**Portable magnetic base drilling machine: product brief**

**Who and why**
- Steel erectors and fabricators who drill large holes in beams and plate that can't go to a press.
- Mostly flat work, now and then a vertical web. Outdoors, -10 to 40 °C, with chips, dust and coolant.

**What it must do**
- Core holes up to 100 mm across and 110 mm deep; tap up to M24.
- Cut at no more than 40 m/min with a 100 mm cutter, and at least 20 m/min with a 12 mm one.
- Stroke at least 220 mm.
- Hand force at most 150 N for 1.5 kN of thrust.
- Runout at the spindle at most 0.1 mm.
- Coolant inside the cutter, at least 0.4 litre aboard.

**Grip and safety**
- On 25 mm plate, bare or under 0.2 mm of paint, it must not shift under full cutting load, nor when a cutter jams.
- It may be left holding all shift with the motor stopped.
- The motor must not run without the magnet, nor restart by itself after a power cut. A motor fault must not release the magnet.
- IEC 62841-1.

**Must fit**
- Spindle: Morse 3, DIN 228. Cutters: 19.05 mm shank with two flats, 6.34 mm pilot. The largest cutters come on their own Morse 3 arbors.
- 230 V single phase, at most 2,000 W.
- Foot within 125 x 250 mm.
- Height for transport at most 620 mm.
- At most 32 kg ready to drill, without coolant.

**Business**
- 2,000 a year; works cost at most €700.
- We are a power tool maker with machining, gear cutting, winding and assembly. Suppliers cover castings, forgings, mouldings, sheet metal, extrusions, rubber, printing, heat treatment and electronics.

## Design

**What the largest cutter asks**

The 100 mm cutter sets the loads. At 110 rpm its rim runs at π x 0.1 x 110 = 35 m/min. A 2,000 W socket limit suggests a motor of 1,800 W input, of which I expect about 1,100 W at the spindle: 1,100 / 11.5 rad/s = 95 N m. I take 1.5 kN as the working thrust and 2.5 kN as the load that the spindle must bear.

The spindle stands 65 mm ahead of the magnet, so the cutter clears it by 15 mm. At 2.5 kN the thrust tips the machine about the magnet's rear edge with 2.5 x 285 = 710 N m. A pull of 17 kN acting 110 mm from that edge resists with 1,870 N m. Tipping is not the problem; twisting on the plate is.

**Grip from a 110 x 220 mm foot**

One round pole in a foot 125 mm wide could be about 82 mm across, with 5,280 mm² of face. Two poles of 72 mm in line give 8,140 mm² in a foot of only 110 x 220 mm, and their round coils wind easily, so I take two. The yoke above each pole is 18 mm thick. The flux leaves the pole through π x 72 x 18 = 4,070 mm², the pole's own section, less a sensor's small slot, so neither chokes the other. The body is milled from S235 and the coils are potted in epoxy.

I estimate 21 kN on thick bare plate and 17 kN over 0.2 mm of paint with the motor running. At friction 0.15 and under full feed I expect that to resist a twist of about 160 and 125 N m. For a whole shift of holding, full current would overheat the coils. At rest they get one half wave, about 25 W; the motor switch adds the other half, which makes about 96 W in all, for the time of a cut.

**Moving the whole head**

The stroke can come from a quill inside a fixed head, or from a head that slides on a column. A quill leaves its spindle hanging out by the full 220 mm at the bottom. With a sliding head the lower spindle bearing always sits 36 mm above the nose, and the motor sinks with the head for transport. I choose the sliding head.

Ball rails would run more easily, but about 10 kg of head would then need a brake or a counterweight. A 60° dovetail between two brass strips holds the head by the friction of its adjustable gib, and it costs less. Brass keeps the aluminium slide from running on the aluminium frame. The slide is 372 mm long. At the upper stop 159 mm of it is still in the guide.

A rack of module 1.5 and a 14-tooth pinion feed 66 mm a turn. With the hand 181 mm from the shaft, 1.5 kN needs 1,500 x 10.5 / 181 = 87 N. At the upper stop the thrust, 127 mm from the rack's pitch line, presses the guide's ends with about 1.8 kN each. At the lower end the pinion, which pushes the rack away, adds 0.8 kN, and the dovetail's 60° faces double the load. At friction 0.1 that makes 0.1 x (1,800 + 2 x 2,600) = 700 N. The gib's drag, which must hold the head, cancels its weight, so the hand needs 2,200 x 10.5 / 181 = 128 N, before friction in the feed shaft's bushes. At a radius of 11 mm that adds 0.1 x 2,340 x 11 / 181 = 14 N. With the hand only 158 mm from the shaft the two would make 162 N, 12 N too much; that sets the length of the levers.

The frame is a hollow column with handle and electrical compartment in one. Welded from 3 mm steel, its walls would weigh 23.6 kg/m²; cast in aluminium at 4.5 mm they weigh 12.2. It is hollow behind closed walls, so it is a gravity die casting round two sand cores. A bulkhead between the cores shuts chips and coolant out of the compartment. The slide is gravity cast too. The gearcase and its cover can be pulled from steel dies, so they are pressure die castings in A380, bored afterwards.

**From 16,700 to 110 rpm**

An induction motor of this output weighs 10 kg or more, which would break the mass limit. A brushless one needs a costly drive. A series motor gives 0.68 N m at 16,700 rpm from about 3.3 kg, and a triac board controls it. The €700 decides for it, brushes included.

Could the board alone cover all cutters? Geared for 600 rpm the ratio is 27.8, and 0.68 x 27.8 is only 19 N m. So I need gears. Two sliding pairs give four ratios: 151.8, 94.1, 44.9 and 27.8, for 110, 177, 372 and 600 rpm. Each selector turns half a turn at standstill and moves its pair by 17 mm. The loose gears are 16MnCr5, hobbed and case-hardened, with ground bores.

A jammed cutter must not break the teeth, so there is a slipping clutch. On the spindle it would have to hold 150 N m. On the first shaft after the motor it holds 2 x 0.11 x 2,000 N x 14 mm = 6.2 N m, with linings only 36 mm across. Through the gears that is 160 N m at the spindle, about 150 after losses.

**Coolant and cutter change**

A pump is one more thing to fail, so the tank sits on the column and feeds by gravity. Even with the head at its upper stop, the tank's floor lies 164 mm above the ring that passes coolant into the turning arbor. The pilot pin, pushed up by the work, opens a valve in the arbor, so coolant flows only while the pin stands on the work. The tank is blown HDPE and snaps into the column's mouth.

The arbor has a sleeve that locks two hardened pins on the shank's flats. Lifting it by 6.5 mm frees the cutter without a key.

Without a guard, teeth and chips would lie open to the hand. A strip of 3 mm polycarbonate, sawn from an extruded section, runs round the cutter and is screwed to both sides of the magnet. Inside it is 110 mm wide, which leaves a 100 mm cutter 5 mm on each side. It is clear, so the pilot pin can be seen on its mark. It ends 60 mm above the plate, to leave room for changing cutters; above that the cutter turns in the open.

**Circuits**

Magnet and motor have a fuse each. The magnet's current holds the relay that feeds the motor's no-volt switch. The reversing rocker drops that switch out in its middle position, so the motor can't be reversed under power.

I buy bearings, seals, switches, tap, brushes, commutator, disc springs, fasteners and the safety strap.

**Order of assembly**

The coils are potted into the magnet. The motor cable is laid in through the frame's open front. The slide, with its rack, goes into the frame from below, before the magnet closes that end and becomes the lower stop. Then come feed shaft and levers. The gearbox is built upward: spindle, meshed shafts with forks, selectors, cover, armature, motor housing. The finished drive is clamped in the slide by its collar and bolted by two ears. The rest of the wiring, arbor, tank and guard follow.

**Check against the brief**

- Cores of 100 x 110 mm: the cutter clears the magnet by 15 mm; cutting to be tested. M24 taps: both directions are there; torque to be tested.
- Cutting speed: met, 35 m/min at 100 mm and 23 m/min at 12 mm.
- Stroke: met, 255 mm.
- Hand force: not shown yet. I estimate 128 + 14 = 142 N at the worst place, the upper stop, but at friction 0.12 instead of 0.1 it would pass 150 N. Friction is to be measured, and the levers must grow if it is higher.
- Runout: to be tested. The socket is to be ground true to the bearing seats.
- Coolant: missed for the largest cutters. The tank holds about 0.5 litre by estimate; to be tested. The coolant ring leaves with the arbor, so the largest cutters get coolant inside only if their own arbors bring a ring whose pipe fits the slide's socket. Such a ring and pipe, made to fit those arbors, must come with the machine; whether the arbors have a seat and an inlet for it is to be checked.
- Grip under cutting load: 125 N m over paint against 95, by estimate; to be tested.
- Grip at a jam: missed on paint. The clutch lets 150 N m through, more than the 125 that the sole resists; on bare plate the margin is only 160 to 150. The safety strap from the box, a 25 mm ratchet strap for 5 kN, must be passed through the handle and, until the sole holds a jam on paint, the paint ground off for all work in the lowest gear, taps included. Foot and poles must grow, within 125 x 250 mm and the mass left with the largest cutter, which may be only 1 kg, and the clutch must slip earlier, but above 95 N m; both torques are to be worked out.
- Holding all shift: to be tested. The grip is weaker at rest.
- Interlocks: provided in the circuit; to be tested, as is IEC 62841-1. The guard goes round a 100 mm cutter but ends 60 mm above the plate, so a raised cutter turns in the open, and there is no motor brake; that test may question both. A higher guard that opens for changing cutters, and a brake, are to be worked out before release.
- Morse 3, shank and pilot: met, with a socket of 23.825 mm at the gauge line, a 19.05 mm bore with a lock pin for each flat, and a 6.34 mm pin.
- Supply: 1,800 W for the motor and about 96 W for the magnet, at 230 V, make 1,896 of the 2,000 W allowed. The motor's input is an estimate, to be measured at 95 N m.
- Foot: met, 110 x 220 mm.
- Transport height: met, 552 mm over the tank's cap, with the head lowered.
- Mass: specified at 28.5 kg, which is my estimate with oil, arbor and the 32 mm cutter. The largest cutter, of 2.5 kg, makes that up to 31 of the 32 kg. To be weighed.
- Vertical webs: possible with limits. The tank must come off, as its cap is vented, so there is no coolant aboard, and the motor's seal then lies under oil. A power cut there drops the machine, so the strap from the box must be drawn tight through the handle and round the beam. It bears 5 kN against a weight of 280 N; the handle's hold is to be tested. Will the buyer accept cutting paste on webs?
- Weather, dust and chips: to be tested. The motor's cooling air enters by open grilles.
- Cost: not costed, nor are the dies and moulds, which 2,000 machines a year must pay for. The series motor, the dovetail, gravity coolant and one mould for both thumbwheels serve it.

**Next steps**

The model that follows lacks the safety strap, the larger magnet, the earlier clutch, the ring for large arbors, the higher guard and the motor brake; all five steps hold up its release.

1. Size magnet and clutch for a jam on paint.
2. Test the handle's hold on the strap.
3. Check large arbors for a coolant inlet, and measure them for their ring.
4. Work out the higher guard and the motor brake.
5. Reckon the mass again with the larger magnet and the largest cutter, and the cost for the first time.

design.py (build123d, millimetres) builds the pieces and their assembly, and ends with product, the parts list, where each made piece names the folder of its shop programs. Its other words: bodies: what moves as one, the first standing still; joins: how the copies of a body hold; joints: a tree, each at 0 in the pose drawn; after: joints that move first; stops: copies that meet at the end of a range; loops: pins that close a linkage; couples: gears, screws, belts and cables; followers: pushed along until they touch; springs: their two ends; cables: drawn only; order: each copy with the way it comes from, and how far; show: about six seconds of the product at work; stands: false if it is held, hung or bolted down; mounted: what a wall, door or bench holds; along: threaded on before the wire is fixed; bends: pressed aside as the other moves; digs: goes into the ground; yearly: how many are made in a year; spec: the ratings, loads, sizes and flows of such a product; drives: what moves each axis; tools: tool points with their payload; harnesses: wires and cables with their ends, holds and runs, cut to length; fills: oil, gas, sand, potting or vacuum in a vessel, not drawn. Part 1 of 6:

FILE: design.py
"""Magnetic base core drill, 100 mm class: 230 V, 1800 W, four gears, Morse taper 3, stroke 255."""

import functools
import math
from collections import namedtuple

from build123d import *


X, Y, Z = Vector(1, 0, 0), Vector(0, 1, 0), Vector(0, 0, 1)
CUT = Mode.SUBTRACT
STANDING = (Align.CENTER, Align.CENTER, Align.MIN)
SIDES = (1, -1)
PITCH = {3: 0.5, 4: 0.7, 5: 0.8, 6: 1, 8: 1.25, 10: 1.5}  # ISO 261 coarse
CLEAR = {3: 3.4, 4: 4.5, 5: 5.5, 6: 6.6, 8: 9}  # ISO 273 medium
PILOT_HOLE = 2.3  # for a 2.9 tapping screw in plastic
RUN = 0.04  # off a shaft that runs or slides
SLIDING = 0.06  # off the seat of a sliding gear, whose bore closes 0.02 as its wheel is pressed on
PRESS = 0.03  # onto a shaft that is pressed in
SNUG = 0.005  # onto a shaft under a ball bearing, k5
TIGHT = 0.03  # off the seat of a bought seal, needle cup, key or pin
DRAFT = 1
DEEP_DRAFT = 0.5  # outside of the long housings
LEAN = math.tan(math.radians(DRAFT))
SMALL_CENTRE, MIDDLE_CENTRE, LARGE_CENTRE = 2.5, 3.5, 6.3  # mouths of centre holes
RELIEF_R, RELIEF_W = 0.5, 2  # the groove at a ground shoulder, as deep as its radius
COVE_R, MOULD_FILLET = 1, 0.8  # in the necks of hardened shafts, in the corners of mouldings
KEY_CORNER, KEYWAY_CORNER = 0.2, 0.5  # in the shaft, in the hub
CAST_STOCK = 2  # on the machined faces of frame and slide
DIE_STOCK = 0.5  # on those of the die castings
SEAT_FLARE = (1.2, 3, 22)  # the cast lead-in of their seats: onto the diameter, depth, angle

# Magnet: its sole is z = 0, its front face y = 0
MAGNET_W, MAGNET_L, MAGNET_H, MAGNET_CORNER, MAGNET_EDGE = 110, 220, 56, 2, 0.5
POLE_Y = (MAGNET_L / 4, 3 * MAGNET_L / 4)
POLE_D, POCKET_D, POCKET_H = 72, 100, 38  # pole, yoke and rim have the same section, and hold about 21 kN on thick plate, 17 over 0.2 of paint, while the motor runs
BOBBIN_H, BOBBIN_WALL, BOBBIN_RIM, BOBBIN_D, COIL_D = 35, 1.6, 1.1, 98.5, 97
BOBBIN_BORE, BOBBIN_MOUTH = POLE_D + 0.4, POLE_D + 1.2
LEAD_SLOT, LEAD_Z, LEAD_BUSH = 17, 18, (10, 12, 18, 16)  # bush: bore, outside, length, flange
SENSOR_AT, SENSOR_D, SENSOR_L, SENSOR_SLOT = Vector(-13, 130, MAGNET_H - 3), 6, 25, 60  # reed switch in the yoke, along the flux that leaves the rear pole
GUARD_T, GUARD_LOW, GUARD_TOP, GUARD_BACK = 3, 4, 60, 20  # as wide inside as the magnet, it clears a cutter of 100 by 5
GUARD_SCREW_Y, GUARD_SCREW_Z, GUARD_THREAD = 10, (16, 44), 9  # in the magnet's solid front corners

# Frame, in the magnet's coordinates
FRAME_FRONT, FRAME_TOP, FRAME_BACK = 40, 470, MAGNET_L + 42
FRAME_LIP = FRAME_FRONT + 0.3
FRAME_WALL, SWELL_WALL, CAST_FILLET = 4.5, 7, 3
PRINT_FRONT, PRINT_LOW, PRINT_TOP, PRINT_X = FRAME_FRONT - 55, MAGNET_H - 20, FRAME_TOP + 25, 70  # ends of the sand cores
BAND_X, BAND_BACK = 50, 77
BODY_X, BODY_EDGE, COLUMN_BACK, WAIST_BACK, KNEE_R = 43, 9, 120, 203, 40
LEDGE_TOP, LEDGE_BACK, LEDGE_R = 313, 243, 26
SHOULDER = ((COLUMN_BACK, 424), (183, LEDGE_TOP))
FOOT_TOP = MAGNET_H + 12
BOX_X, BOX_FRONT, BOX_LOW, BOX_TOP, BOX_CORNER, BOX_EDGE, BLEND = 55, 112, 112, 303, 30, 19, 5
HANDLE_W, HANDLE_EDGE = 26, 10
HANDLE_PEAK, HANDLE_PEAK_R, SADDLE_Y = (176, 496), 14, 128
HANDLE_EYE, HANDLE_EYE_R = ((126, 443), (166, 467), (227, 326)), 24
PANEL_X, PANEL_Y, PANEL_Z = 49, 177, 209.5
PANEL_W, PANEL_H, PANEL_R, PANEL_T, PANEL_ROOM = 90, 128, 10, 1.5, 2
PANEL_SCREWS = [(a * (PANEL_W / 2 - 7), b * (PANEL_H / 2 - 7)) for a in SIDES for b in SIDES]
WINDOW_W, WINDOW_H, WINDOW_LUG, PANEL_THREAD = PANEL_W - 6, PANEL_H - 6, 9, 7.5
THROAT_X, RAIL_BACK, STRIP_THREAD = 28, 65, 16
FOOT_HOLE_X, FOOT_HOLE_BACK = THROAT_X + 4, 185
FOOT_BOLTS = [(s * x, y) for x, y in ((20.5, 69), (40, 211.5)) for s in SIDES]
FOOT_THREAD, FOOT_SEAT_D, FOOT_SEAT, BOLT_WASHER = 15, 14, FOOT_TOP - 2, (8.1, 12.7, 2)
STOP_X, STOP_LUG_Z, STOP_LUG_H = 17, 436, 22
GLAND_AT, GLAND_RISE, GLAND_THREAD, GLAND_SEAT_D = Vector(-27, 232, 309), 50, (16, 1.5), 28
GLAND_WAY = Y.rotate(Axis.X, GLAND_RISE)
GLAND_SHANK, GLAND_H, SPIRAL_END, SPIRAL_TURNS, SPIRAL_PITCH = 9, 21, 84, 10, 5
EARTH_X, EARTH_Y, EARTH_Z, EARTH_WASHER = 4, (208, 194), 162, (4.3, 8, 0.5)  # for the cord and for the motor cable
EARTH_RIB_Y, EARTH_RIB_EYE = (188, 216), 135
WALL_RIB_Z, WALL_RIB_X, WALL_RIB_L = (100, 165, 235, 372), 33, 36
TAP_SLOT_W, TAP_SLOT_LOW = 18, FRAME_TOP - 56
BULKHEAD_Y, ATTIC_Y = 130, 174
BULKHEAD = ((84, FOOT_TOP + 1), (BULKHEAD_Y, 95), (BULKHEAD_Y, 275), (ATTIC_Y, 280))  # its face: ramp, wall and roof
BULKHEAD_WAY = -Y.rotate(Axis.Z, -DRAFT)
CABLE_GLAND_AT, CABLE_GLAND_SEAT_D = Vector(16, ATTIC_Y - 1.5, 296), 23

# Guide and feed
STRIP_X, STRIP_T, DOVETAIL_X, DOVETAIL_ANGLE = 43, 12, 23, 60
STRIP_SEAT = FRAME_FRONT + STRIP_T
DOVETAIL_SLOPE = 1 / math.tan(math.radians(DOVETAIL_ANGLE))
GIB_ROOM = 0.5
STRIP_SCREW_X, STRIP_SCREW_Z, STRIP_SINK = 35.5, [108 + 85 * k for k in range(5)], 5.5
GIB_SCREW_Y, GIB_SCREW_Z = 47, (123, 243, 355, 456)
FEED_Y, FEED_Z, FEED_BOSS_X, FEED_BOSS_D = 73, 330, 52, 54
BUSH_BOSS_D = 44
FEED_MODULE, FEED_TEETH, FEED_SHIFT, FEED_FACE = 1.5, 14, 0.3, 17
FEED_RATIO = math.pi * FEED_MODULE * FEED_TEETH / 360
FEED_DOWN, FEED_UP = -94, 161
HUB_BUSH, END_BUSH = (25, 32, 25), (18, 24, 18)  # ISO 2795
HUB_D, HUB_END_D, HUB_SEAT, HUB_END = 36, 27, FEED_BOSS_X + 0.1, 79
FEED_SHOULDERS = [(HUB_BUSH[0] - RUN, HUB_SEAT, 1)]
LEVER_ROOT, LEVER_TILT, LEVER_ANGLE = 64.5, 23, 109
LEVER_D, LEVER_SEAT, LEVER_L, LEVER_THREAD, LEVER_RUN_OUT = 12, 15.3, 147, 11, 1  # the hand is 181 from the shaft
LEVER_PITCH, LEVER_TAPPED, LEVER_DRILLED = 1, LEVER_THREAD + 1, LEVER_THREAD + 2.6  # a fine M10 in the hub, for its stronger core
GRIP_D, GRIP_NECK, GRIP_L, GRIP_THREAD, GRIP_RUN_OUT = 32, 18, 68, 23, 2.5
END_WASHER_D, END_WASHER_T, END_THREAD, END_SINK = 36, 5, 13, 13.44  # ISO 10642 M6
RACK_W, RACK_Z, RACK_GAPS = 15, 152.2, 62
RACK_L, RACK_THREAD, RACK_HOLE = 292, 8.5, 10
RACK_Y = FEED_Y - FEED_MODULE * (FEED_TEETH / 2 + FEED_SHIFT - 1) - RACK_W
RACK_SCREW_Z, RACK_WASHER = (214, 285, 358), (6.1, 9.9, 1.6)
RACK_PIN_Z, RACK_PIN_D, RACK_PIN_L = 320, 6, 30
BUFFER_D, BUFFER_H, BUFFER_STUD, BUFFER_POCKET = 15, 15, 10, 19
BUFFER_GIVE = 5  # the rack lands on the buffer at a height of 63, and squeezes it for the last of the 255 stroke
BUFFER_AT = Vector(0, RACK_Y + RACK_W / 2, RACK_Z + FEED_DOWN + BUFFER_GIVE - BUFFER_H)

# Slide, in the magnet's coordinates
SPINDLE_Y = -65
SLIDE_LOW, SLIDE_TOP = MAGNET_H - FEED_DOWN, 522
SLIDE_FACE, WEB_FACE, RIB_FACE, RIB_X, RIB_R, SLIDE_EDGE = 30, 27, 16, 41, 60, 3
SLIDE_BACK = FRAME_FRONT + STRIP_T - 0.5
TAIL_X, RACK_GROOVE = DOVETAIL_X + (SLIDE_BACK - FRAME_FRONT - 1) * DOVETAIL_SLOPE, RACK_W + 0.1
RING_LOW, RING_TOP, RING_R, COLLAR_D = 177, 204, 47, 65
LUG_FRONT, CLAMP_X, CLAMP_Z, CLAMP_SINK, CLAMP_THREAD, SLIT_W = -98, -40, (RING_LOW + RING_TOP) / 2, 7, 17, 2
EAR_X, EAR_Y, EAR_ROOT, EAR_BOSS_LOW, EAR_T, EAR_THREAD = 41, 22, 31, 335, 9, 20
STOP_SCREW_Z, STOP_THREAD = STOP_LUG_Z - FEED_UP - 6.5, 14
GIB_KEY_Z, GIB_KEY_D = 235, 8  # through this hole the key reaches the gib's screws behind the slide
PIPE_X, PIPE_Y, PIPE_D, PIPE_BEND = 14, -6, 5, 12
SOCKET_D, SOCKET_FLANGE, SOCKET_SEAT, SOCKET_L, SOCKET_BARB = 11, (14, 2), 12, 28, (4.4, 8)  # the pipe plugs into it, and leaves it with the arbor
SOCKET_BORE, SOCKET_DEPTH, SOCKET_MOUTH, SOCKET_WAY, SOCKET_GROOVE = PIPE_D + 0.2, 12, 9, 2.5, (7.6, 2, 2)  # groove for an O-ring 5 x 1.5: floor, place, width
HOSE_D, HOSE_SLOT_Z, CABLE_D, CABLE_SLOT_X, CABLE_SLOT_Z = 6, 238, 7, -14, 398
SLIDE_SLOTS, SLIDE_SLOT_W = ((PIPE_X, HOSE_SLOT_Z, 32), (CABLE_SLOT_X, CABLE_SLOT_Z, 46)), 10
CLIP_REACH, CLIP_T, CLIP_THREAD = 8, 1.2, 7
HOSE_CLIP_AT = Vector(PIPE_X + CLIP_REACH, SLIDE_BACK, 206)
CABLE_CLIPS_AT = [Vector(CABLE_SLOT_X - CLIP_REACH, SLIDE_BACK, z) for z in (270, 362)]
LOOP_CLIP_AT = Vector(0, BULKHEAD_Y, 264) + X.rotate(Axis.Z, -DRAFT) * (CABLE_GLAND_AT.X - CLIP_REACH)  # on the bulkhead
COVER_LOW, COVER_TOP, COVER_X, COVER_T, HOOD_X, HOOD_RISE = 390, 541, 48, 2.5, 40, 6
COVER_SCREW_X, COVER_SCREW_Z = 38, 462

# Tank: its origin lies under the filler, level with the frame's top
TANK_Y, TANK_X, TANK_FRONT, TANK_BACK, TANK_H, TANK_EDGE, TANK_WALL = 103, 47, -48, 80, 67, 13, 2.5
TANK_CAP_D, TANK_CAP_H, TANK_CAP_TOP, FILLER_D = 30, 14, 552, 24
TANK_SEAM_W, TANK_SEAM_H, TANK_FOOT_R = 2, 0.3, 6
FILLER_PITCH, FILLER_THREAD, TANK_CAP_T = 3, 10, 2.5  # a coarse blown thread
FILLER_TOP = TANK_CAP_TOP - TANK_CAP_T - FRAME_TOP
SUMP_H, SUMP_PLAY = 16, 0.4
SUMP_X = BODY_X - FRAME_WALL - SUMP_PLAY
BEAD_R, BEAD_H, BEAD_L, BEAD_Y, BEAD_Z = 5, 1.2, 16, -9, -7  # one on each side of the sump snaps 0.8 deep into the column's wall
OUTLET_X, OUTLET_D, OUTLET_H, OUTLET_PITCH, OUTLET_THREAD = -28, 18, 10, 2.5, 9  # the lower neck and its blown thread
OUTLET_SEAL, OUTLET_SQUEEZE = (10, OUTLET_D, 3), 0.6
OUTLET_BUSH_D, OUTLET_FLOOR, OUTLET_RELIEF = 22, 7, (18.4, 4)  # relief: diameter, width
OUTLET_BUSH_L = OUTLET_FLOOR + OUTLET_SEAL[2] - OUTLET_SQUEEZE + OUTLET_THREAD
OUTLET_AT = Vector(OUTLET_X, 0, -SUMP_H - OUTLET_H)
OUTLET_BUSH_AT = OUTLET_AT + Z * (OUTLET_THREAD - OUTLET_BUSH_L)
G18, G18_PITCH = 9.728, 0.907  # ISO 228 G1/8
TAP_L, TAP_AF, TAP_H, TAP_NECK_H, TAP_REACH = 39, 17, 25, 15.5, 22
TAP_MALE, TAP_FEMALE, TAP_BORE, TAP_BALL, TAP_STEM = 7, 7.5, 6, 8.4, 5
FITTING_MALE, FITTING_AF, FITTING_H, FITTING_COLLAR, FITTING_BORE = 6, 13, 16.5, 2.5, 4.5
TAP_Z = FRAME_TOP + OUTLET_BUSH_AT.Z - TAP_L / 2 + TAP_MALE

# Drive unit: its origin lies on the motor's axis, in the gear cover's underside
MOTOR_Y, DRIVE_Z = -42.5, 371
CASE_FLATS, CASE_DIAGONAL, CASE_CORNER, CASE_LOW, CASE_EDGE, GASKET_T = 115, 138, 7, -113, 3, 0.5
CASE_FLOOR, CASE_WALL, CASE_RIB, KNOB_PAD_X, DIE_FILLET = CASE_LOW + 4, 3.2, 2.6, 51, 1
CHIN_Y, CHIN_D, FLUTE_D, FLUTE_EDGE = 6, 127, 12.5, 4.5
NECK_D, NECK_LOW, COLLAR_LOW = 68, RING_TOP + 0.9 - DRIVE_Z, RING_LOW - DRIVE_Z
CASE_SCREW_X, LUG_H = 44, 16
CASE_SCREWS = [(a * CASE_SCREW_X, b * CASE_SCREW_X) for a in SIDES for b in SIDES]
SPIGOT_D, SPIGOT_H, SPIGOT_PLAY = 8, 2, 0.1  # they centre the motor housing on the gear cover, and are milled true to its bores
DOWEL_X, DOWEL_D, DOWEL_L, DOWEL_SUNK, CASE_HOLE = 54.2, 3, 10, 7, 5.3
CASE_TOP, CASE_RIM = -0.8 * GASKET_T, 0.05  # the joint, and its face as cast
KNOB_Y, KNOB_Z, KNOB_SEAT, KNOB_D, KNOB_STEM, KNOB_SLANT = -13, -71, 56, 40, 25, 25
KNOB_WALL, KNOB_H, DETENT_R = 6.3, 9.5, 15.5
SHIFT = 17  # more than the widths of both gears, so that one pair is free before the other meshes
DETENT_D, DETENT_L, DETENT_BALL, DETENT_STROKE = 4, 5, 3, 0.8
DETENT_AT = X.rotate(Axis.Z, 180 - KNOB_SLANT) * DETENT_R
SHIFT_PIN_D, SHIFT_PIN_L, SHIFT_PIN_SUNK, STEM_L = 4, 14, 8, KNOB_WALL + 3
KNOB_CLIP_Z, KNOB_CLIP_D, KNOB_SEAL_GROOVE = -KNOB_WALL - 1.45, 28.3, (22.6, -4, 2)  # for an O-ring 22 x 1.5: floor, place, width
FORK_Z = KNOB_Z - SHIFT / 2
PLUG_AT, PLUG_THREAD, PLUG_SEAT_D, PLUG_BOSS_H = Vector(23, 39, CASE_LOW + DIE_STOCK), (10, 1), 15, 4  # the drain, underneath and clear of the slide
PORT_X, PORT_Y, OIL_LEVEL = 16, CASE_FLATS / 2 + 3, -28  # the middle gear dips; the motor's pinion and the clutch stay above the oil
LEVEL_PLUG_AT = Vector(-PORT_X, PORT_Y, OIL_LEVEL + (PLUG_THREAD[0] - PLUG_THREAD[1]) / 2)  # the case is filled here until it runs over
BREATHER_AT, BREATHER_THREAD, BREATHER_SEAT_D = Vector(PORT_X, PORT_Y, -8), (8, 1), 14  # far from the clutch wheel's spray
PORTS = ((PLUG_AT, -Z, PLUG_SEAT_D, PLUG_THREAD), (LEVEL_PLUG_AT, Y, PLUG_SEAT_D, PLUG_THREAD), (BREATHER_AT, Y, BREATHER_SEAT_D, BREATHER_THREAD))
PIP_R, PIP_ANGLES = 27, (141, 57)  # a cast mark beside each selector
KNOB_SEAT_D, DIMPLE_D, NECK_SLOT_W, NECK_SLOT_H = KNOB_D + 4, 2.8, 9, 29
SHIELD_T, CORNER_POST_D = 4, 19
SKIRT_LOW, SKIRT_TOP, SKIRT_R, DECK_TOP = EAR_T, 37, 6, 131
MOTOR_FLATS, MOTOR_DIAGONAL, MOTOR_WALL = 99, 117, 3
CAP_W, CAP_R, CAP_LOW, CAP_SEAM, CAP_TOP, CAP_DRAFT, CAP_EDGE = 116, 25, 128, 143, 193, 2.5, 5
CAP_BASE_RIM = CAP_SEAM - 0.5
CAP_WALL, CAP_LIP_T, CAP_LIP_TOP, CAP_PLAY, CAP_LEDGE = 3, 1.4, CAP_SEAM + 2.4, 0.2, 52
HOOD_FRONT = MOTOR_Y + CAP_W / 2 + 0.5
VENT_Z, VENT_W, VENT_H, VENT_FLOOR, VENT_T = 161, 48, 25, 55, 2
VENT_SLOTS, VENT_LOUVRES = (6, 7.6, 4.6), (5, 5, 3)  # count, pitch, gap
CAP_SCREW_Y, CAP_SCREW_Z, CAP_POST_X = 16, 166, 46
POD_SEAT, POD_OUT, POD_FRONT, POD_BACK, POD_LOW, POD_TOP, POD_WALL = -59, -85, -42, 20, 11, 80, 2.5
POD_Y, POD_Z = (POD_FRONT + POD_BACK) / 2, (POD_LOW + POD_TOP) / 2
POD_SCREWS = [(POD_Y + 10, POD_Z + s * 26) for s in SIDES]
POD_GROMMET_X, POD_GROMMET_Z, POD_GROMMET_SEAT = -66.3, 58.2, POD_BACK
GROMMET_HOLE, GROMMET_FLATS, GROMMET_BORE, GROMMET_HEAD, GROMMET_HEAD_T, GROMMET_TAIL = 12, 10.8, 6.8, 15, 6.4, 6
TONGUE_W, TONGUE_L = 18.5, 15.5  # the grommet sits in a tongue of the housing, so that the pod is wired with its cover off
WHEEL_D, WHEEL_T, WHEEL_X, WHEEL_Y, WHEEL_Z = 24, 7, -68.5, -33, (POD_Z + 13, POD_Z - 13)
WHEEL_SLOT, WHEEL_WEB, BOARD_T = 22, 2.4, 1.6
POD_SLIP = 6  # the cover is slipped back over the wheels
POD_FOOT_D, POD_FOOT_H, POD_SCREW_SEAT = 6.2, 3, BOARD_T + 5  # its columns pass over the board's low parts on feet
POD_W, POD_H, POD_DEEP = POD_BACK - POD_FRONT, POD_TOP - POD_LOW, POD_SEAT - POD_OUT
TRIAC_AT, TRIAC_PITCH, TRIAC_TAB, TRIAC_SPACER = Vector(23.5, 26), 2.54, 1.3, (3.2, 6, 4)  # behind the speed board
TRIAC_LEGS = [Vector(-reach, k * TRIAC_PITCH) for k, reach in ((1, 19.5), (0, 14.5), (-1, 19.5))]  # staggered for creepage
LEAD_PADS_AT, LEAD_PAD_PITCH, LEAD_PAD_HOLE = (-3.9, 2.3), 5.4, 1.75
SINK_W, SINK_L, SINK_BASE, SINK_FIN, SINK_PITCH, SINK_HOLE = 32, 23, 3, 1.2, 4, (4, 4.5)  # hole: from the side and from the end
SINK_HEIGHTS = (8, 8.5, 9.5, 11, 13, 15.5, 18.5, 19)  # the fins follow the stator, and fill the air way in the housing's corner
SINK_FINS = [*(SINK_HOLE[0] - SINK_W + SINK_FIN / 2 + SINK_PITCH * k for k in range(len(SINK_HEIGHTS) - 1)), SINK_HOLE[0] - SINK_FIN / 2]
EARTH_POST_AT, EARTH_SEAT_D = Vector(-51, 11, 20), 14  # on the gear cover

# Gear train: module, driving teeth, driven teeth, profile shift of the driver
FIRST, HELIX = (0.8, 8, 47, 0.45), 20
A_LOW, A_HIGH = (1, 12, 41, 0.5), (1, 17, 36, 0.2)
B_LOW, B_HIGH = (1.25, 15, 46, 0.6), (1.25, 32, 29, -0.4)
FINAL = (1.5, 15, 37, 0.55)
BACKLASH = 0.06  # off each tooth
FINAL_EASE = (0.02, 0.035)  # off the forward and the reverse flank at the final pinion's lower end: by so much the loaded shafts open its upper end
A_LOW_EASE = (-0.005, -0.015)  # off the reverse and the forward flank at the lower end of the clutch shaft's small pinion, for the same reason
TOPPED, TOPPING = 12, 0.1  # pinions of up to so many teeth are turned this much smaller, which leaves their tips a land of a quarter module
Teeth = namedtuple("Teeth", "module count shift z width helix lead")
Steps = namedtuple("Steps", "steps ground centre")  # a shaft: its start and steps, which of these are ground, and its centre holes


def centres(stage, helix=0):
    return stage[0] * (stage[1] + stage[2]) / 2 / math.cos(math.radians(helix))


def pinion(stage, z, width, helix=0, lead=0):
    return Teeth(stage[0], stage[1], stage[3], z, width, helix, lead)


def wheel(stage, z, width, helix=0, lead=0):
    return Teeth(stage[0], stage[2], -stage[3], z, width, -helix, lead)


def meeting(a, from_a, b, from_b):
    """The point at these distances from a and b, to the left of the way from a to b."""
    apart = (b - a).length
    angle = math.acos((from_a**2 + apart**2 - from_b**2) / (2 * from_a * apart))
    return a + (b - a).normalized().rotate(Axis.Z, math.degrees(angle)) * from_a


MOTOR_AT, SPINDLE_AT = Vector(0, 0), Vector(0, SPINDLE_Y - MOTOR_Y)
OUTPUT_AT = SPINDLE_AT + X.rotate(Axis.Z, 58.2) * centres(FINAL)
CLUTCH_AT = MOTOR_AT + X.rotate(Axis.Z, 164.7) * centres(FIRST, HELIX)
MIDDLE_AT = meeting(CLUTCH_AT, centres(A_LOW), OUTPUT_AT, centres(B_LOW))
ROD_AT, ROD_D, ROD_TOP = Vector(38, -26), 6, 5  # and opposite
FORK_BORE, FORK_SLOT, FORK_ARM_H, FORK_RIB = ROD_D + 0.1, SHIFT_PIN_D + 0.3, 17, 5
FORK_PIN_Y, FORK_FACE = KNOB_Y - ROD_AT.Y, KNOB_SEAT - STEM_L - 0.7 - ROD_AT.X
FORK_ARM_END = FORK_PIN_Y + SHIFT / 2 + 3

# Levels in the gearcase, in first gear
SEAT_TOP, THRUST_T, END_PLAY = CASE_FLOOR + 11, 1, 0.3
SHOULDER_Z = -THRUST_T - END_PLAY
SPINDLE_GEAR_Z, SPINDLE_GEAR_W, FINAL_W = CASE_FLOOR + 12, 26, 28
A_Z, A_W, A_HIGH_W, B_Z, B_W, B_HIGH_W, FORK_GROOVE = -97, 8, 6, -61.5, 12, 4.5, 3.5
A_HIGH_Z, B_HIGH_Z = A_Z + A_W + FORK_GROOVE + SHIFT, B_Z + B_W + FORK_GROOVE + SHIFT
MIDDLE_D, MIDDLE_WAIST, MIDDLE_NECK, OUTPUT_D, HOB_NECK, A_HUB, B_HUB, HUB_STEP = 17, 15.5, 11, 20, 10.4, 27, 30, 2
MIDDLE_COLLAR = (13, SEAT_TOP - 1)  # on the lower bearing's inner ring: diameter, end
A_KEY, B_KEY, A_WHEEL_KEY, B_WHEEL_KEY, SPINDLE_KEY = (5, 5, 28), (6, 6, 36), (4, 4, 6), (4, 4, 10), (8, 7, 25)  # DIN 6885 A
KEY_DEPTH = {4: (2.5, 1.8), 5: (3, 2.3), 6: (3.5, 2.8), 8: (4, 3.3)}  # in the shaft, in the hub
A_KEY_Z, B_KEY_Z = A_Z + 1 + A_KEY[2] / 2, (B_Z + B_HIGH_Z + B_HIGH_W) / 2
CLUTCH_Z, CLUTCH_D, CLUTCH_COLLAR, CLUTCH_SEAT, CLUTCH_FLATS, DISC_T, LINING_T, FIRST_W = -22.2, 36, 14.4, 12, 10, 1.8, 1.4, 8
CLUTCH_NECK = (HOB_NECK, B_HIGH_Z - 1.5, CLUTCH_Z - 1.5)  # diameter, from, to
DISC_SPRING, DISC_SPRING_H = (12.2, 28, 1.25), 1.5  # 2.1 free: about 2000 N, 3 MPa on the linings; one on each side bears over their middle
FIRST_Z = CLUTCH_Z + DISC_SPRING_H + DISC_T + LINING_T
CLUTCH_MIDDLE, CLUTCH_TOP = FIRST_Z + FIRST_W / 2, FIRST_Z + FIRST_W + LINING_T + DISC_T
CLUTCH_BUSH = (CLUTCH_SEAT, 18, 10)  # the wheel slips on it, and it centres the linings
CLUTCH_NUT = (22, 4)  # DIN 981 KM1
MESH_LEAD, BORE_LEAD, GEAR_COLLAR = 0.8, 0.2, 1
SHRUNK, KEY_PLAY = 0.05, 0.06  # onto the hub of a wheel that is pressed on warm; onto a keyway that slides
DISC_HOLE, DISC_FLATS, LINING_HOLE, CLUTCH_BORE = CLUTCH_SEAT + 0.2, CLUTCH_FLATS + 0.2, CLUTCH_BUSH[1] + 0.3, CLUTCH_BUSH[1] + 2 * RUN
OIL_SLOTS, OIL_SLOT_W, OIL_SLOT_L = 8, 1.5, 6  # in the rim of each lining
FIRST_PINION, FIRST_WHEEL = pinion(FIRST, FIRST_Z - 1, FIRST_W + 1.5, HELIX), wheel(FIRST, 0, FIRST_W, HELIX)
A_LOW_PINION, A_LOW_WHEEL = pinion(A_LOW, A_Z - 1, A_W + 2, lead=MESH_LEAD), wheel(A_LOW, 0, A_W, lead=MESH_LEAD)
A_HIGH_PINION, A_HIGH_WHEEL = pinion(A_HIGH, A_HIGH_Z - 0.5, A_HIGH_W + 1, lead=MESH_LEAD), wheel(A_HIGH, A_W + FORK_GROOVE, A_HIGH_W, lead=MESH_LEAD)
B_LOW_PINION, B_LOW_WHEEL = pinion(B_LOW, B_Z, B_W, lead=MESH_LEAD), wheel(B_LOW, 0, B_W, lead=MESH_LEAD)
B_HIGH_PINION, B_HIGH_WHEEL = pinion(B_HIGH, B_HIGH_Z, B_HIGH_W, lead=MESH_LEAD), wheel(B_HIGH, B_W + FORK_GROOVE, B_HIGH_W, lead=MESH_LEAD)
FINAL_PINION, FINAL_WHEEL = pinion(FINAL, -SPINDLE_GEAR_Z - FINAL_W, FINAL_W), wheel(FINAL, GEAR_COLLAR, SPINDLE_GEAR_W)

# Bearings: bore, outside, width, over the inner ring (ISO 15)
B698, B608, B6001, B6200 = (8, 19, 6, 11.5), (8, 22, 7, 12.5), (12, 28, 8, 17.1), (10, 30, 9, 16.4)
B6000, B6005, B6006 = (10, 26, 8, 14.8), (25, 47, 12, 32), (30, 55, 13, 38)
HK1010, HK1812 = (10, 14, 10, 18, 0.5), (18, 24, 12, 24, 1)  # bore, outside, width, needles, wall
SPINDLE_SEAL, MOTOR_SEAL = (28, 40, 5), (12, 22, 7)  # DIN 3760
SPINDLE_SEAL_Z, SEAL_LEDGE, SEAL_LEAD = CASE_FLOOR - 1 - SPINDLE_SEAL[2], 1.5, 2  # each seal is pressed against a ledge; a cone on the spindle opens the lip
NOSE_BEARING_Z, FAN_BEARING_Z, TOP_BEARING_Z = -187, 8, 160
FAN_RING_GROOVE = (30.4, FAN_BEARING_Z + 3, 2)  # an O-ring 28 x 1.5 keeps the fan bearing from creeping: floor, place, width
TOP_SEAT_D, BOOT_SQUEEZE = 32, 0.2  # a rubber boot keeps the top bearing from creeping in the warm housing
BOOT_FLOOR, BOOT_BARB, ARMATURE_FLOAT = (24, 1.2), (28.4, 1), 0.2  # floor and barb: bore, height
TOP_SEAT_END = TOP_BEARING_Z + B6200[2] + BOOT_FLOOR[1] + ARMATURE_FLOAT
SHAFT_CLIP = {25: (23.9, 1.2, 3, 4.4), 28: (26.6, 1.5, 3.2, 4.7), 30: (28.6, 1.5, 3.5, 5), 32: (30.3, 1.5, 3.6, 5.2)}  # DIN 471: groove, thickness, width, lug
BORE_CLIP = {19: (20, 1, 2.2, 4.1), 55: (58, 2, 5, 6.8)}  # DIN 472
CASE_SEATS = ((MIDDLE_AT, B6000), (OUTPUT_AT, HK1812), (CLUTCH_AT, B608), (SPINDLE_AT, B6005))
SEAT_RELIEF, SEAT_LEDGE = 0.6, 2.5  # a ball bearing's outer ring stands on a ledge, and its inner ring is free
COVER_SEATS = ((MIDDLE_AT, B608), (OUTPUT_AT, HK1010), (CLUTCH_AT, B698))
ROD_SEATS = [(ROD_AT * s, (0, ROD_D)) for s in SIDES]
COVER_CORE_D, COVER_CORES = 4.6, [X.rotate(Axis.Z, angle) * 17 for angle in (58, 92, 126)]  # they thin the knot between the cover's bosses
NECK_GROOVE_D, NECK_GROOVE_W = BORE_CLIP[B6006[1]][0], BORE_CLIP[B6006[1]][1] + 0.15
NECK_GROOVES_Z, NOSE_SEAT_TOP = (NOSE_BEARING_Z - NECK_GROOVE_W, NOSE_BEARING_Z + B6006[2]), NOSE_BEARING_Z + B6006[2] + 1

# Motor
STATOR_D, YOKE_D, STATOR_BORE, ARMATURE_D, STACK_Z, STACK_H, POLE_W = 90, 77, 51, 50, 57, 55, 26
STATOR_SCREWS = [(s * 34, -s * 34) for s in SIDES]
SHAFT_D, SLOTS, WINDING_HEAD, WINDING_D, FIELD_HEAD, FIELD_HEAD_D = 14, 12, 15, 45.5, 15, 80
HORN_D, HORN_W, STATOR_PLATE_D, STAR_D = STATOR_BORE + 4, 44, 84, 44
SLOT_FOOT, SLOT_TOP, SLOT_R, SLOT_MOUTH = (14, 2.2), (23.7, 4.75), 1.2, 2.2  # foot and top: radius, half width
SLOT_LINER_T, POLE_LINER_T, END_PLATE_T, LINER_PLAY, WEDGE_W, WEDGE_T = 0.25, 0.35, 2, 0.02, 6.2, 0.5
LINER_L, SHAFT_SLEEVE_D, SHAFT_SLEEVE_Z = STACK_H + 2 * END_PLATE_T, 16, STACK_Z - WINDING_HEAD - 6
PROTECTOR, PROTECTOR_AT = (7, 15, 3.5), Vector(-34, 0, STACK_Z - FIELD_HEAD)
PINION_NECK, NECK_END, NECK_R, SEAL_SEAT_Z, COMMUTATOR_BORE = 5.4, -4.5, 6, 0.5, 12
ARMATURE_GROUND = (0, 4)  # the steps of its shaft that are ground
FAN_Z, FAN_D, FAN_H, GUIDE_Z, GUIDE_EYE, GUIDE_T = 18, 84, 12, 32, 62, 2
GUIDE_FLATS, GUIDE_DIAGONAL, GUIDE_WINDOW = CASE_FLATS - 2 * MOTOR_WALL - 1.4, CASE_DIAGONAL - 2 * MOTOR_WALL - 1.4, (186, 240)  # window: from and to, in degrees
GUIDE_LEG_R, GUIDE_LEG_W, GUIDE_LEG_L, GUIDE_FORK = 48.5, 10, 21.4, 2.6
BRUSH_SLEEVE_X, TOWER_D, LAND_LOW = 42, 44, SKIRT_TOP + 7
COMMUTATOR_D, COMMUTATOR_H, BRUSH_Z, HOLDER_D, HOLDER_IN, HOLDER_L = 28, 22, 145, 20, 16, 31
SHAFT_SLEEVE_L, CORE_BORE = BRUSH_Z - COMMUTATOR_H / 2 - SHAFT_SLEEVE_Z, SHAFT_SLEEVE_D + 0.1  # the core is bonded on with epoxy
TOWER_TOP, TACHO_SHAFT, TACHO_HOLE, TACHO_COLLAR = TOP_SEAT_END + MOTOR_WALL, 6, 8, 3
TACHO_MAGNET, TACHO_COIL = (TACHO_SHAFT, 16, 6), (17.5, 30, 8)  # bore, outside, height
TACHO_MAGNET_Z, TACHO_TAGS = TOWER_TOP + 1, [Vector(s * 2.5, -TACHO_COIL[1] / 2 - 5, TACHO_COIL[2] - 2) for s in SIDES]
HOLDER_SEAT, FAN_BORE = HOLDER_D - 0.1, SHAFT_D - 0.1
HOLDER_SCREW_X, HOLDER_SCREW_L, TOWER_WINDOW_D = 30, 8, 16
HOLDER_SCREW_Z = BRUSH_Z + HOLDER_D / 2 + HOLDER_SCREW_L
BRUSH_T, BRUSH_W, BRUSH_L, BRUSH_SPRING_L, BRUSH_WIRE, BRUSH_PLATE_T, BRUSH_LEAD_D = 6.5, 13.5, 16, 10, 0.6, 0.6, 1.6
BRUSH_BACK = BRUSH_PLATE_T + BRUSH_SPRING_L + BRUSH_L + math.sqrt(COMMUTATOR_D**2 - BRUSH_T**2) / 2

# Spindle and arbor: their origin is the taper's gauge line
NOSE_Z, NOSE_D = 148, 33
NOSE = NOSE_Z - DRIVE_Z
MORSE_D, MORSE_TAPER, MORSE_DEPTH, MORSE_L, TANG_T, TANG_L = 23.825, 0.0502, 84, 94, 7.9, 20  # DIN 228 Morse 3
DRIFT_Z, DRIFT_H, DRIFT_W, MORSE_BORE = 78, 27, 8.2, 20.2
NOSE_CLIP_Z, GEAR_CLIP_Z = NOSE_BEARING_Z + B6006[2] - NOSE, SPINDLE_GEAR_Z + GEAR_COLLAR + SPINDLE_GEAR_W - NOSE
SPINDLE_KEY_Z = (SPINDLE_GEAR_Z - NOSE + GEAR_CLIP_Z) / 2
NECK_SLOT_Z = NOSE + DRIFT_Z + DRIFT_H / 2
ARBOR_END, ARBOR_D, SHANK_D, SHANK_L, SHANK_FLAT = -83, 32, 19.05, 21.5, 8.2  # 3/4 in shank with two flats
LOCK_W, LOCK_H, LOCK_L, LOCK_EDGE, LOCK_Z, LOCK_LIFT, LOCK_ANGLES = 13.9, 9, 8, 1.5, -72, 6.5, (0, 90)
LOCK_WINDOW, LOCK_STEP = (LOCK_W + 0.3, LOCK_H + 0.2, 2.1), SHANK_FLAT - 0.1  # window: width, height, corner
ARBOR_FLANGE_Z, ARBOR_FLANGE_D, RING_SEAT_D = -35, 42, 28
VALVE_Z, PLUNGER_BORE, PLUNGER_H, EJECTOR_TOP = ARBOR_END + SHANK_L + 0.5, 14, 6, 52
SLEEVE_Z, SLEEVE_D, SLEEVE_H, SLEEVE_LEDGE, SLEEVE_STEP = -82, 50, 52, 4, 24
COOLANT_RING_Z, COOLANT_RING_D, COOLANT_RING_H, INLET_Z = -30, 43, 19, -19.5
VALVE_WASHER_T, SEAT_T, SEAT_SQUEEZE = 1, 2, 0.3
SEAT_Z = VALVE_Z + BORE_CLIP[19][1] + VALVE_WASHER_T
PLUNGER_Z = SEAT_Z + SEAT_T - SEAT_SQUEEZE
PLUNGER_D, PLUNGER_TAIL = PLUNGER_BORE - 0.8, (9.5, 5)
SLEEVE_SPRING = (SLEEVE_Z + SLEEVE_STEP, ARBOR_FLANGE_Z, 40, 1.8, 45)  # lower seat, upper seat, outside, wire, free length
RING_SEALS, RING_SEAL_GROOVE, INLET_D, INLET_W = [INLET_Z + s * 5.5 for s in SIDES], (31.7, 2.6), 3, 4  # O-rings 28 x 2, lightly squeezed on the turning arbor
RING_CLIP_Z, SLEEVE_CLIP_Z = COOLANT_RING_Z + COOLANT_RING_H + 0.2, SLEEVE_Z + SLEEVE_LEDGE - SHAFT_CLIP[ARBOR_D][1]
ARBOR_NECK, TANG_D, TANG_ROOT, TANG_R = (22, -7, -4), 19, MORSE_L - TANG_L + 0.5, 6  # neck: diameter, from, to
SLEEVE_RIBS, SLEEVE_GROOVE, SLEEVE_MOUTH = [13 + 5 * k for k in range(7)], 1.2, COOLANT_RING_D + 0.6
VALVE_BORE, VALVE_WASHER_D, VALVE_SEAT_D = 10.6, SHANK_D - 0.35, SHANK_D
PIPE_WAY, PIPE_START, PIPE_TOP = Vector(PIPE_X, PIPE_Y - SPINDLE_Y), 16.5, RING_LOW + SOCKET_DEPTH - 2
CUTTER_D, CUTTER_DEPTH, CUTTER_L, PILOT_D, PILOT_L, PILOT_LIFT = 32, 55, 63.5, 6.34, 103, 57
PILOT_HEAD, PILOT_FLAT = (8, 3.5), 2.4
PILOT_GAP = PLUNGER_Z - ARBOR_END - SHANK_L - PILOT_HEAD[1]  # off the work its head stays clear of the plunger, so that the valve shuts
PILOT_DROP = PILOT_L - PILOT_HEAD[1] - SHANK_L - ARBOR_END - NOSE_Z  # it stands on the work, pushed in by this much
PLUNGER_DROP = PILOT_DROP - PILOT_GAP
EJECTOR_SPRING = (PLUNGER_Z + PLUNGER_DROP + PLUNGER_H, EJECTOR_TOP, 12.2, 1.1, 122)

# Switch panel: places from its middle, toward the back and upward
START_AT, MAGNET_SWITCH_AT, REVERSE_AT = (17, 22), (14, -35.5), (-23, -35.5)
LAMP_AT, GRIP_LAMP_AT = (-4, -13), (-15, 26)
ROCKER_RIM, ROCKER_PIVOT, ROCKER_TILT, START_RIM = (25, 31, 2.2), 1.1, 8, (38, 50, 5)  # rims: width, height, thickness
ROCKER_DEPTH, START_DEPTH, TAB_W, TAB_T, TAB_L = 17, 32, 6.3, 0.8, 9  # DIN 46244 tabs
DIRECTION_TABS = [(x, y) for y in (0, 10, -10) for x in (-5.5, 5.5)]  # the first two are the poles' common tabs
ROCKER_TABS = DIRECTION_TABS[:4]
START_CUT, ROCKER_CUT, GRIP_LAMP_CUT = (32, 45), (22, 28.5), (12, 5)
PANEL_CUTS = ((START_AT, START_CUT), (MAGNET_SWITCH_AT, ROCKER_CUT), (REVERSE_AT, ROCKER_CUT), (GRIP_LAMP_AT, GRIP_LAMP_CUT))
LAMP_HOLE, LAMP_DEPTH = 6, 22
START_TABS = [(a * 8, b * 15) for a in SIDES for b in SIDES]
BUTTONS = ((11, 22, 18, 13), (-10.5, 28, 20, 14))  # start, stop: place, width, height, reach
BOARD_W, BOARD_H, BOARD_POST_H = 72, 92, 8
BOARD_POSTS = [(a * (BOARD_W / 2 - 4.5), b * (BOARD_H / 2 - 4.5)) for a in SIDES for b in SIDES]
TRAY_W, TRAY_H, TRAY_DEPTH, TRAY_WALL = 80, 100, 30, 2
BOARD_X = BOARD_POST_H - PANEL_X


# Features that many pieces share


def post(d, at, length, way=Z, mode=Mode.ADD):
    """A cylinder that starts at a point."""
    with Locations(Plane(Vector(at), z_dir=way)):
        Cylinder(d / 2, length, align=STANDING, mode=mode)


def bore(d, at, depth, way=Z):
    post(d, at, depth, way, CUT)


def boss(d, at, length, way=Z, draft=DRAFT, mode=Mode.ADD):
    """A drafted cylinder, d across where it starts."""
    with Locations(Plane(Vector(at), z_dir=way)):
        Cone(d / 2, d / 2 - length * math.tan(math.radians(draft)), length, align=STANDING, mode=mode)


def tapped(d, at, depth, way):
    """A blind thread, its tap drill three pitches deeper."""
    bore(d, at, depth, way)
    bore(d - PITCH[d], at, depth + 3 * PITCH[d], way)


def block(xs, ys, zs, mode=Mode.ADD):
    with Locations((sum(xs) / 2, sum(ys) / 2, sum(zs) / 2)):
        Box(abs(xs[1] - xs[0]), abs(ys[1] - ys[0]), abs(zs[1] - zs[0]), mode=mode)


def outline(plane, *corners):
    """A polygon of (u, v) or (u, v, corner radius)."""
    points = [c[:2] for c in corners]
    if sum(a[0] * b[1] - b[0] * a[1] for a, b in zip(points, points[1:] + points[:1])) < 0:
        points.reverse()
    with BuildSketch(plane) as sketch:
        Polygon(*points, align=None)
        for u, v, r in (c for c in corners if len(c) > 2):
            fillet(sketch.vertices().sort_by_distance((u, v, 0))[0], r)
    return sketch.sketch


def rounded(r, *corners):
    return [(*corner, r) for corner in corners]


def oblong(plane, at, w, h, r):
    with BuildSketch(plane) as sketch:
        with Locations(at):
            if 2 * r < min(w, h):
                RectangleRounded(w, h, r)
            else:
                SlotOverall(max(w, h), min(w, h), rotation=0 if w > h else 90)
    return sketch.sketch


def flatted(plane, d, flats):
    with BuildSketch(plane) as sketch:
        Circle(d / 2)
        Rectangle(d + 1, flats, mode=Mode.INTERSECT)
    return sketch.sketch


def barrel(z, flats, diagonal, r):
    """The drive unit's section: a square with bowed sides and round corners."""
    reach, half = diagonal / 2 - r, flats / 2 - r
    behind = (reach**2 - half**2) / (2 * half - math.sqrt(2) * reach)
    corner, centre = X.rotate(Axis.Z, 45) * reach, -X * behind
    end = corner + (corner - centre).normalized() * r
    with BuildSketch(Plane.XY.offset(z)) as sketch:
        with BuildLine():
            for angle in range(0, 360, 90):
                ThreePointArc(*(p.rotate(Axis.Z, angle) for p in (Vector(end.X, -end.Y), X * (flats / 2), end)))
                ThreePointArc(*(p.rotate(Axis.Z, angle) for p in (end, corner.normalized() * (diagonal / 2), Vector(end.Y, end.X))))
        make_face()
    return sketch.sketch


def turned(*profile, mode=Mode.ADD):
    """A closed profile of (diameter, z) or (diameter, z, corner radius), turned about z."""
    revolve(outline(Plane.XZ, *((p[0] / 2, *p[1:]) for p in profile)), Axis.Z, mode=mode)


def step_profile(start, *steps, lead=0.5):
    """A shaft from z = start: each step is (diameter, z where it ends); both ends are chamfered by lead."""
    profile, z = [], start
    for d, end in steps:
        profile += [(d, z), (d, end)]
        z = end
    if lead:
        first, last = steps[0][0], steps[-1][0]
        profile = [(first - 2 * lead, start), (first, start + lead), *profile[1:-1], (last, z - lead), (last - 2 * lead, z)]
    return profile


def stepped(start, *steps, lead=0.5, mode=Mode.ADD):
    turned((0, start), *step_profile(start, *steps, lead=lead), (0, steps[-1][1]), mode=mode)


def groove(floor, rim, z, width):
    turned((floor, z), (rim, z), (rim, z + width), (floor, z + width), mode=CUT)


def cove(floor, rim, low, high):
    turned(*rounded(COVE_R, (floor, high), (floor, low)), (rim, low), (rim, high), mode=CUT)


def root_fillet(d, z, way=1):
    """Where a neck meets a pinion or shoulder at z, which lies above it (1) or below (-1)."""
    foot = z - 2 * way * COVE_R
    turned((0, foot), (d, foot), (d, z, COVE_R), (d + 3 * COVE_R, z), (0, z + way))


def clip_groove(d, z, below=False):
    """For a DIN 471 ring that lies on z; its 0.1 of play is on the unloaded side."""
    floor, thick = SHAFT_CLIP[d][:2]
    groove(floor, d + 1, z - 0.1 * below, thick + 0.1)


def relief_profile(d, z, way):
    """In a ground seat, toward its shoulder at z, which lies above it (1) or below (-1)."""
    floor = d - 2 * RELIEF_R
    return (d + 2 * RELIEF_R, z - way * (2 * RELIEF_W - RELIEF_R - 0.2)), (floor, z - way * (RELIEF_R + 0.2)), (floor, z, RELIEF_R), (d + 2 * RELIEF_R, z)


def reliefs(*shoulders):
    for shoulder in shoulders:
        turned(*relief_profile(*shoulder), mode=CUT)


def ground_shoulders(steps, ground):
    """Where the ground ones of a shaft's steps end at a larger one."""
    for k, ((d, z), (next_d, _)) in enumerate(zip(steps[1:], steps[2:])):
        if k + (d > next_d) in ground:
            yield min(d, next_d), z, 1 if d < next_d else -1


def centre_hole(d, z, way):
    boss(d, Z * z, 0.8 * d, Z * way, 30, CUT)


def ground_shaft(steps, ground, centre):
    stepped(*steps)
    reliefs(*ground_shoulders(steps, ground))
    centre_hole(centre, steps[0], 1)
    centre_hole(centre, steps[-1][1], -1)


def keyseat(d, key, z, angle=0):
    with BuildPart() as seat:
        extrude(oblong(Plane.YZ.offset(d / 2 - KEY_DEPTH[key[0]][0]), (0, z), key[0] - TIGHT, key[2] + 0.2, key[0] / 2), key[1])
        fillet(seat.faces().sort_by(Axis.X)[0].edges(), KEY_CORNER)
    add(seat.part, rotation=(0, 0, angle), mode=CUT)


def keyway(d, key, play, side):
    """DIN 6885, in a hub."""
    half, floor = side * (key[0] + play) / 2, side * (d / 2 + KEY_DEPTH[key[0]][1])
    return (0, -half), *rounded(KEYWAY_CORNER, (floor, -half), (floor, half)), (0, half)


def gear_bore(d, length, key=None, play=0, sides=(1,)):
    turned((0, 0), (d + 2 * BORE_LEAD, 0), (d, BORE_LEAD), (d, length - BORE_LEAD), (d + 2 * BORE_LEAD, length), (0, length), mode=CUT)
    if key:
        for side in sides:
            extrude(outline(Plane.XY, *keyway(d, key, play, side)), length, mode=CUT)


def tip_d(module, count, shift, helix=0):
    return module * (count / math.cos(math.radians(helix)) + 2 + 2 * shift) - TOPPING * (count <= TOPPED)


def twist(module, count, helix, length):
    return math.degrees(2 * length * math.sin(math.radians(helix)) / (module * count))

def tooth_section(module, count, shift, z, helix, backlash):
    """Hobbed involute teeth of 20 degrees, one of them on +x."""
    lean, slope = math.cos(math.radians(helix)), math.tan(math.radians(20))
    pressure, pitch = math.atan(slope / lean), module * count / lean / 2
    base, root, tip = pitch * math.cos(pressure), pitch - (1.25 - shift) * module, tip_d(module, count, shift, helix) / 2
    half = (math.pi / 2 + 2 * shift * slope) / count - backlash / 2 / pitch
    foot, run_out = half + (pitch - root) * math.tan(pressure) / pitch, (pitch - root) / math.tan(pressure)
    form = math.hypot(root, run_out)
    flank = [(math.hypot(root, t), foot + t / pitch - math.atan(t / root)) for t in (0, 0.35 * run_out, 0.7 * run_out)]
    for r in (form + (tip - form) * k / 4 for k in range(5)):
        roll = math.acos(base / r)
        flank.append((r, half + math.tan(pressure) - pressure - math.tan(roll) + roll))
    step = 2 * math.pi / count
    polar = lambda r, angle: (r * math.cos(angle), r * math.sin(angle))
    rim = []
    for middle in (k * step for k in range(count)):
        rising, falling = ([Vector(polar(r, middle + side * a)) for r, a in flank] for side in (-1, 1))
        rim += [
            Edge.make_spline(rising),
            Edge.make_three_point_arc(rising[-1], polar(tip, middle), falling[-1]),
            Edge.make_spline(falling[::-1]),
            Edge.make_three_point_arc(falling[0], polar(root, middle + step / 2), polar(root, middle + step - foot)),
        ]
    return Pos(0, 0, z) * Face(Wire(rim))


def teeth(module, count, shift, z, width, helix=0, lead=0, ease=()):
    """Those that slide into mesh are chamfered by lead; ease is taken off the clockwise and the anticlockwise flank toward +z, or toward -z if negative."""
    full, eased = (z + width, z) if sum(ease) < 0 else (z, z + width)
    face = tooth_section(module, count, shift, full, helix, BACKLASH)
    if helix:
        add(Solid.extrude_linear_with_rotation(face, (0, 0, z), Z * width, twist(module, count, helix, width)))
    elif ease:
        thinned = tooth_section(module, count, shift, eased, helix, BACKLASH + abs(sum(ease)))
        loft([face, thinned.rotate(Axis.Z, math.degrees((abs(ease[0]) - abs(ease[1])) / (module * count)))], ruled=True)
    else:
        extrude(face, width, dir=Z)
    if lead:
        tip = tip_d(module, count, shift, helix) / 2
        for side, inward in ((z, 1), (z + width, -1)):
            turned((2 * (tip - lead), side), (2 * (tip + 1), side), (2 * (tip + 1), side + inward * (lead + 1)), mode=CUT)


def ring(inside, outside, height):
    with BuildPart() as part:
        with BuildSketch():
            Circle(outside / 2)
            Circle(inside / 2, mode=CUT)
        extrude(amount=height)
    return part.part


def pillow(side_view, half_width, edge):
    """A cast body: its side view drawn both ways from the parting at x = 0, with draft and rounded edges."""
    with BuildPart() as body:
        extrude(side_view, half_width, taper=DRAFT)
        if edge:
            fillet(body.faces().sort_by(Axis.X)[-1].edges(), edge)
        mirror(about=Plane.YZ)
    return body.part


def sunk(section, top, floor, draft, edge=0):
    """A cast body or pocket that narrows from its section at top down to its rounded floor."""
    with BuildPart() as body:
        extrude(section, top - floor, taper=draft)
        if edge:
            fillet(body.edges().group_by(Axis.Z, tol_digits=2)[-1], edge)
        mirror(about=Plane.XY.offset(top / 2), mode=Mode.REPLACE)
    return body.part


def web(start, end, width, mode=Mode.ADD):
    """A rib's plan, between two points of a sketch."""
    SlotCenterPoint((Vector(start) + Vector(end)) / 2, end, width, mode=mode)


# Magnet


def make_magnet_body():
    with BuildPart() as body:
        extrude(oblong(Plane.XY, (0, MAGNET_L / 2), MAGNET_W, MAGNET_L, MAGNET_CORNER), MAGNET_H)
        chamfer(body.faces().sort_by(Axis.Z)[-1].edges(), MAGNET_EDGE)
        extrude(coil_pockets(), POCKET_H, mode=CUT)
        bore(LEAD_BUSH[1], (0, MAGNET_L / 2, 0), MAGNET_H)
        extrude(oblong(Plane.XY.offset(MAGNET_H), (SENSOR_AT.X, SENSOR_AT.Y), SENSOR_D + 0.2, SENSOR_SLOT, SENSOR_D), -SENSOR_D, mode=CUT)
        for x, y in FOOT_BOLTS:
            tapped(8, (x, y, MAGNET_H), FOOT_THREAD, -Z)
        bore(BUFFER_POCKET, BUFFER_AT, BUFFER_H)
        tapped(4, BUFFER_AT, BUFFER_STUD + 2, -Z)
        for s in SIDES:
            for z in GUARD_SCREW_Z:
                tapped(5, (s * MAGNET_W / 2, GUARD_SCREW_Y, z), GUARD_THREAD, -X * s)
    return body.part


def coil_pockets():
    """Two rings round the poles, and the slot for the leads between them."""
    with BuildSketch() as pockets:
        with Locations(*((0, y) for y in POLE_Y)):
            Circle(POCKET_D / 2)
            Circle(POLE_D / 2, mode=CUT)
        with Locations((0, MAGNET_L / 2)):
            Rectangle(LEAD_SLOT, MAGNET_L / 2 - POCKET_D + 4)
    return pockets.sketch


def coil_room():
    """The section between the bobbin's drafted flanges."""
    tube = BOBBIN_BORE + 2 * BOBBIN_WALL
    return (BOBBIN_D, BOBBIN_RIM), *rounded(MOULD_FILLET, (tube, BOBBIN_WALL), (tube, BOBBIN_H - BOBBIN_WALL)), (BOBBIN_D, BOBBIN_H - BOBBIN_RIM)


def make_bobbin():
    with BuildPart() as bobbin:
        turned((BOBBIN_MOUTH, 0), (BOBBIN_D, 0), *coil_room(), (BOBBIN_D, BOBBIN_H), (BOBBIN_BORE, BOBBIN_H))
        root, rim = BOBBIN_BORE / 2 + BOBBIN_WALL + 0.5, BOBBIN_D / 2
        extrude(outline(Plane.XY, (-1, root), (1, root), (2, rim), (-2, rim)), BOBBIN_WALL, mode=CUT)  # the winding's sleeved start comes out here, in the resin and away from the steel
    return bobbin.part


def make_magnet_coil():
    with BuildPart() as coil:
        turned(*coil_room())
        post(COIL_D, (0, 0, 0), BOBBIN_H, mode=Mode.INTERSECT)
    return coil.part
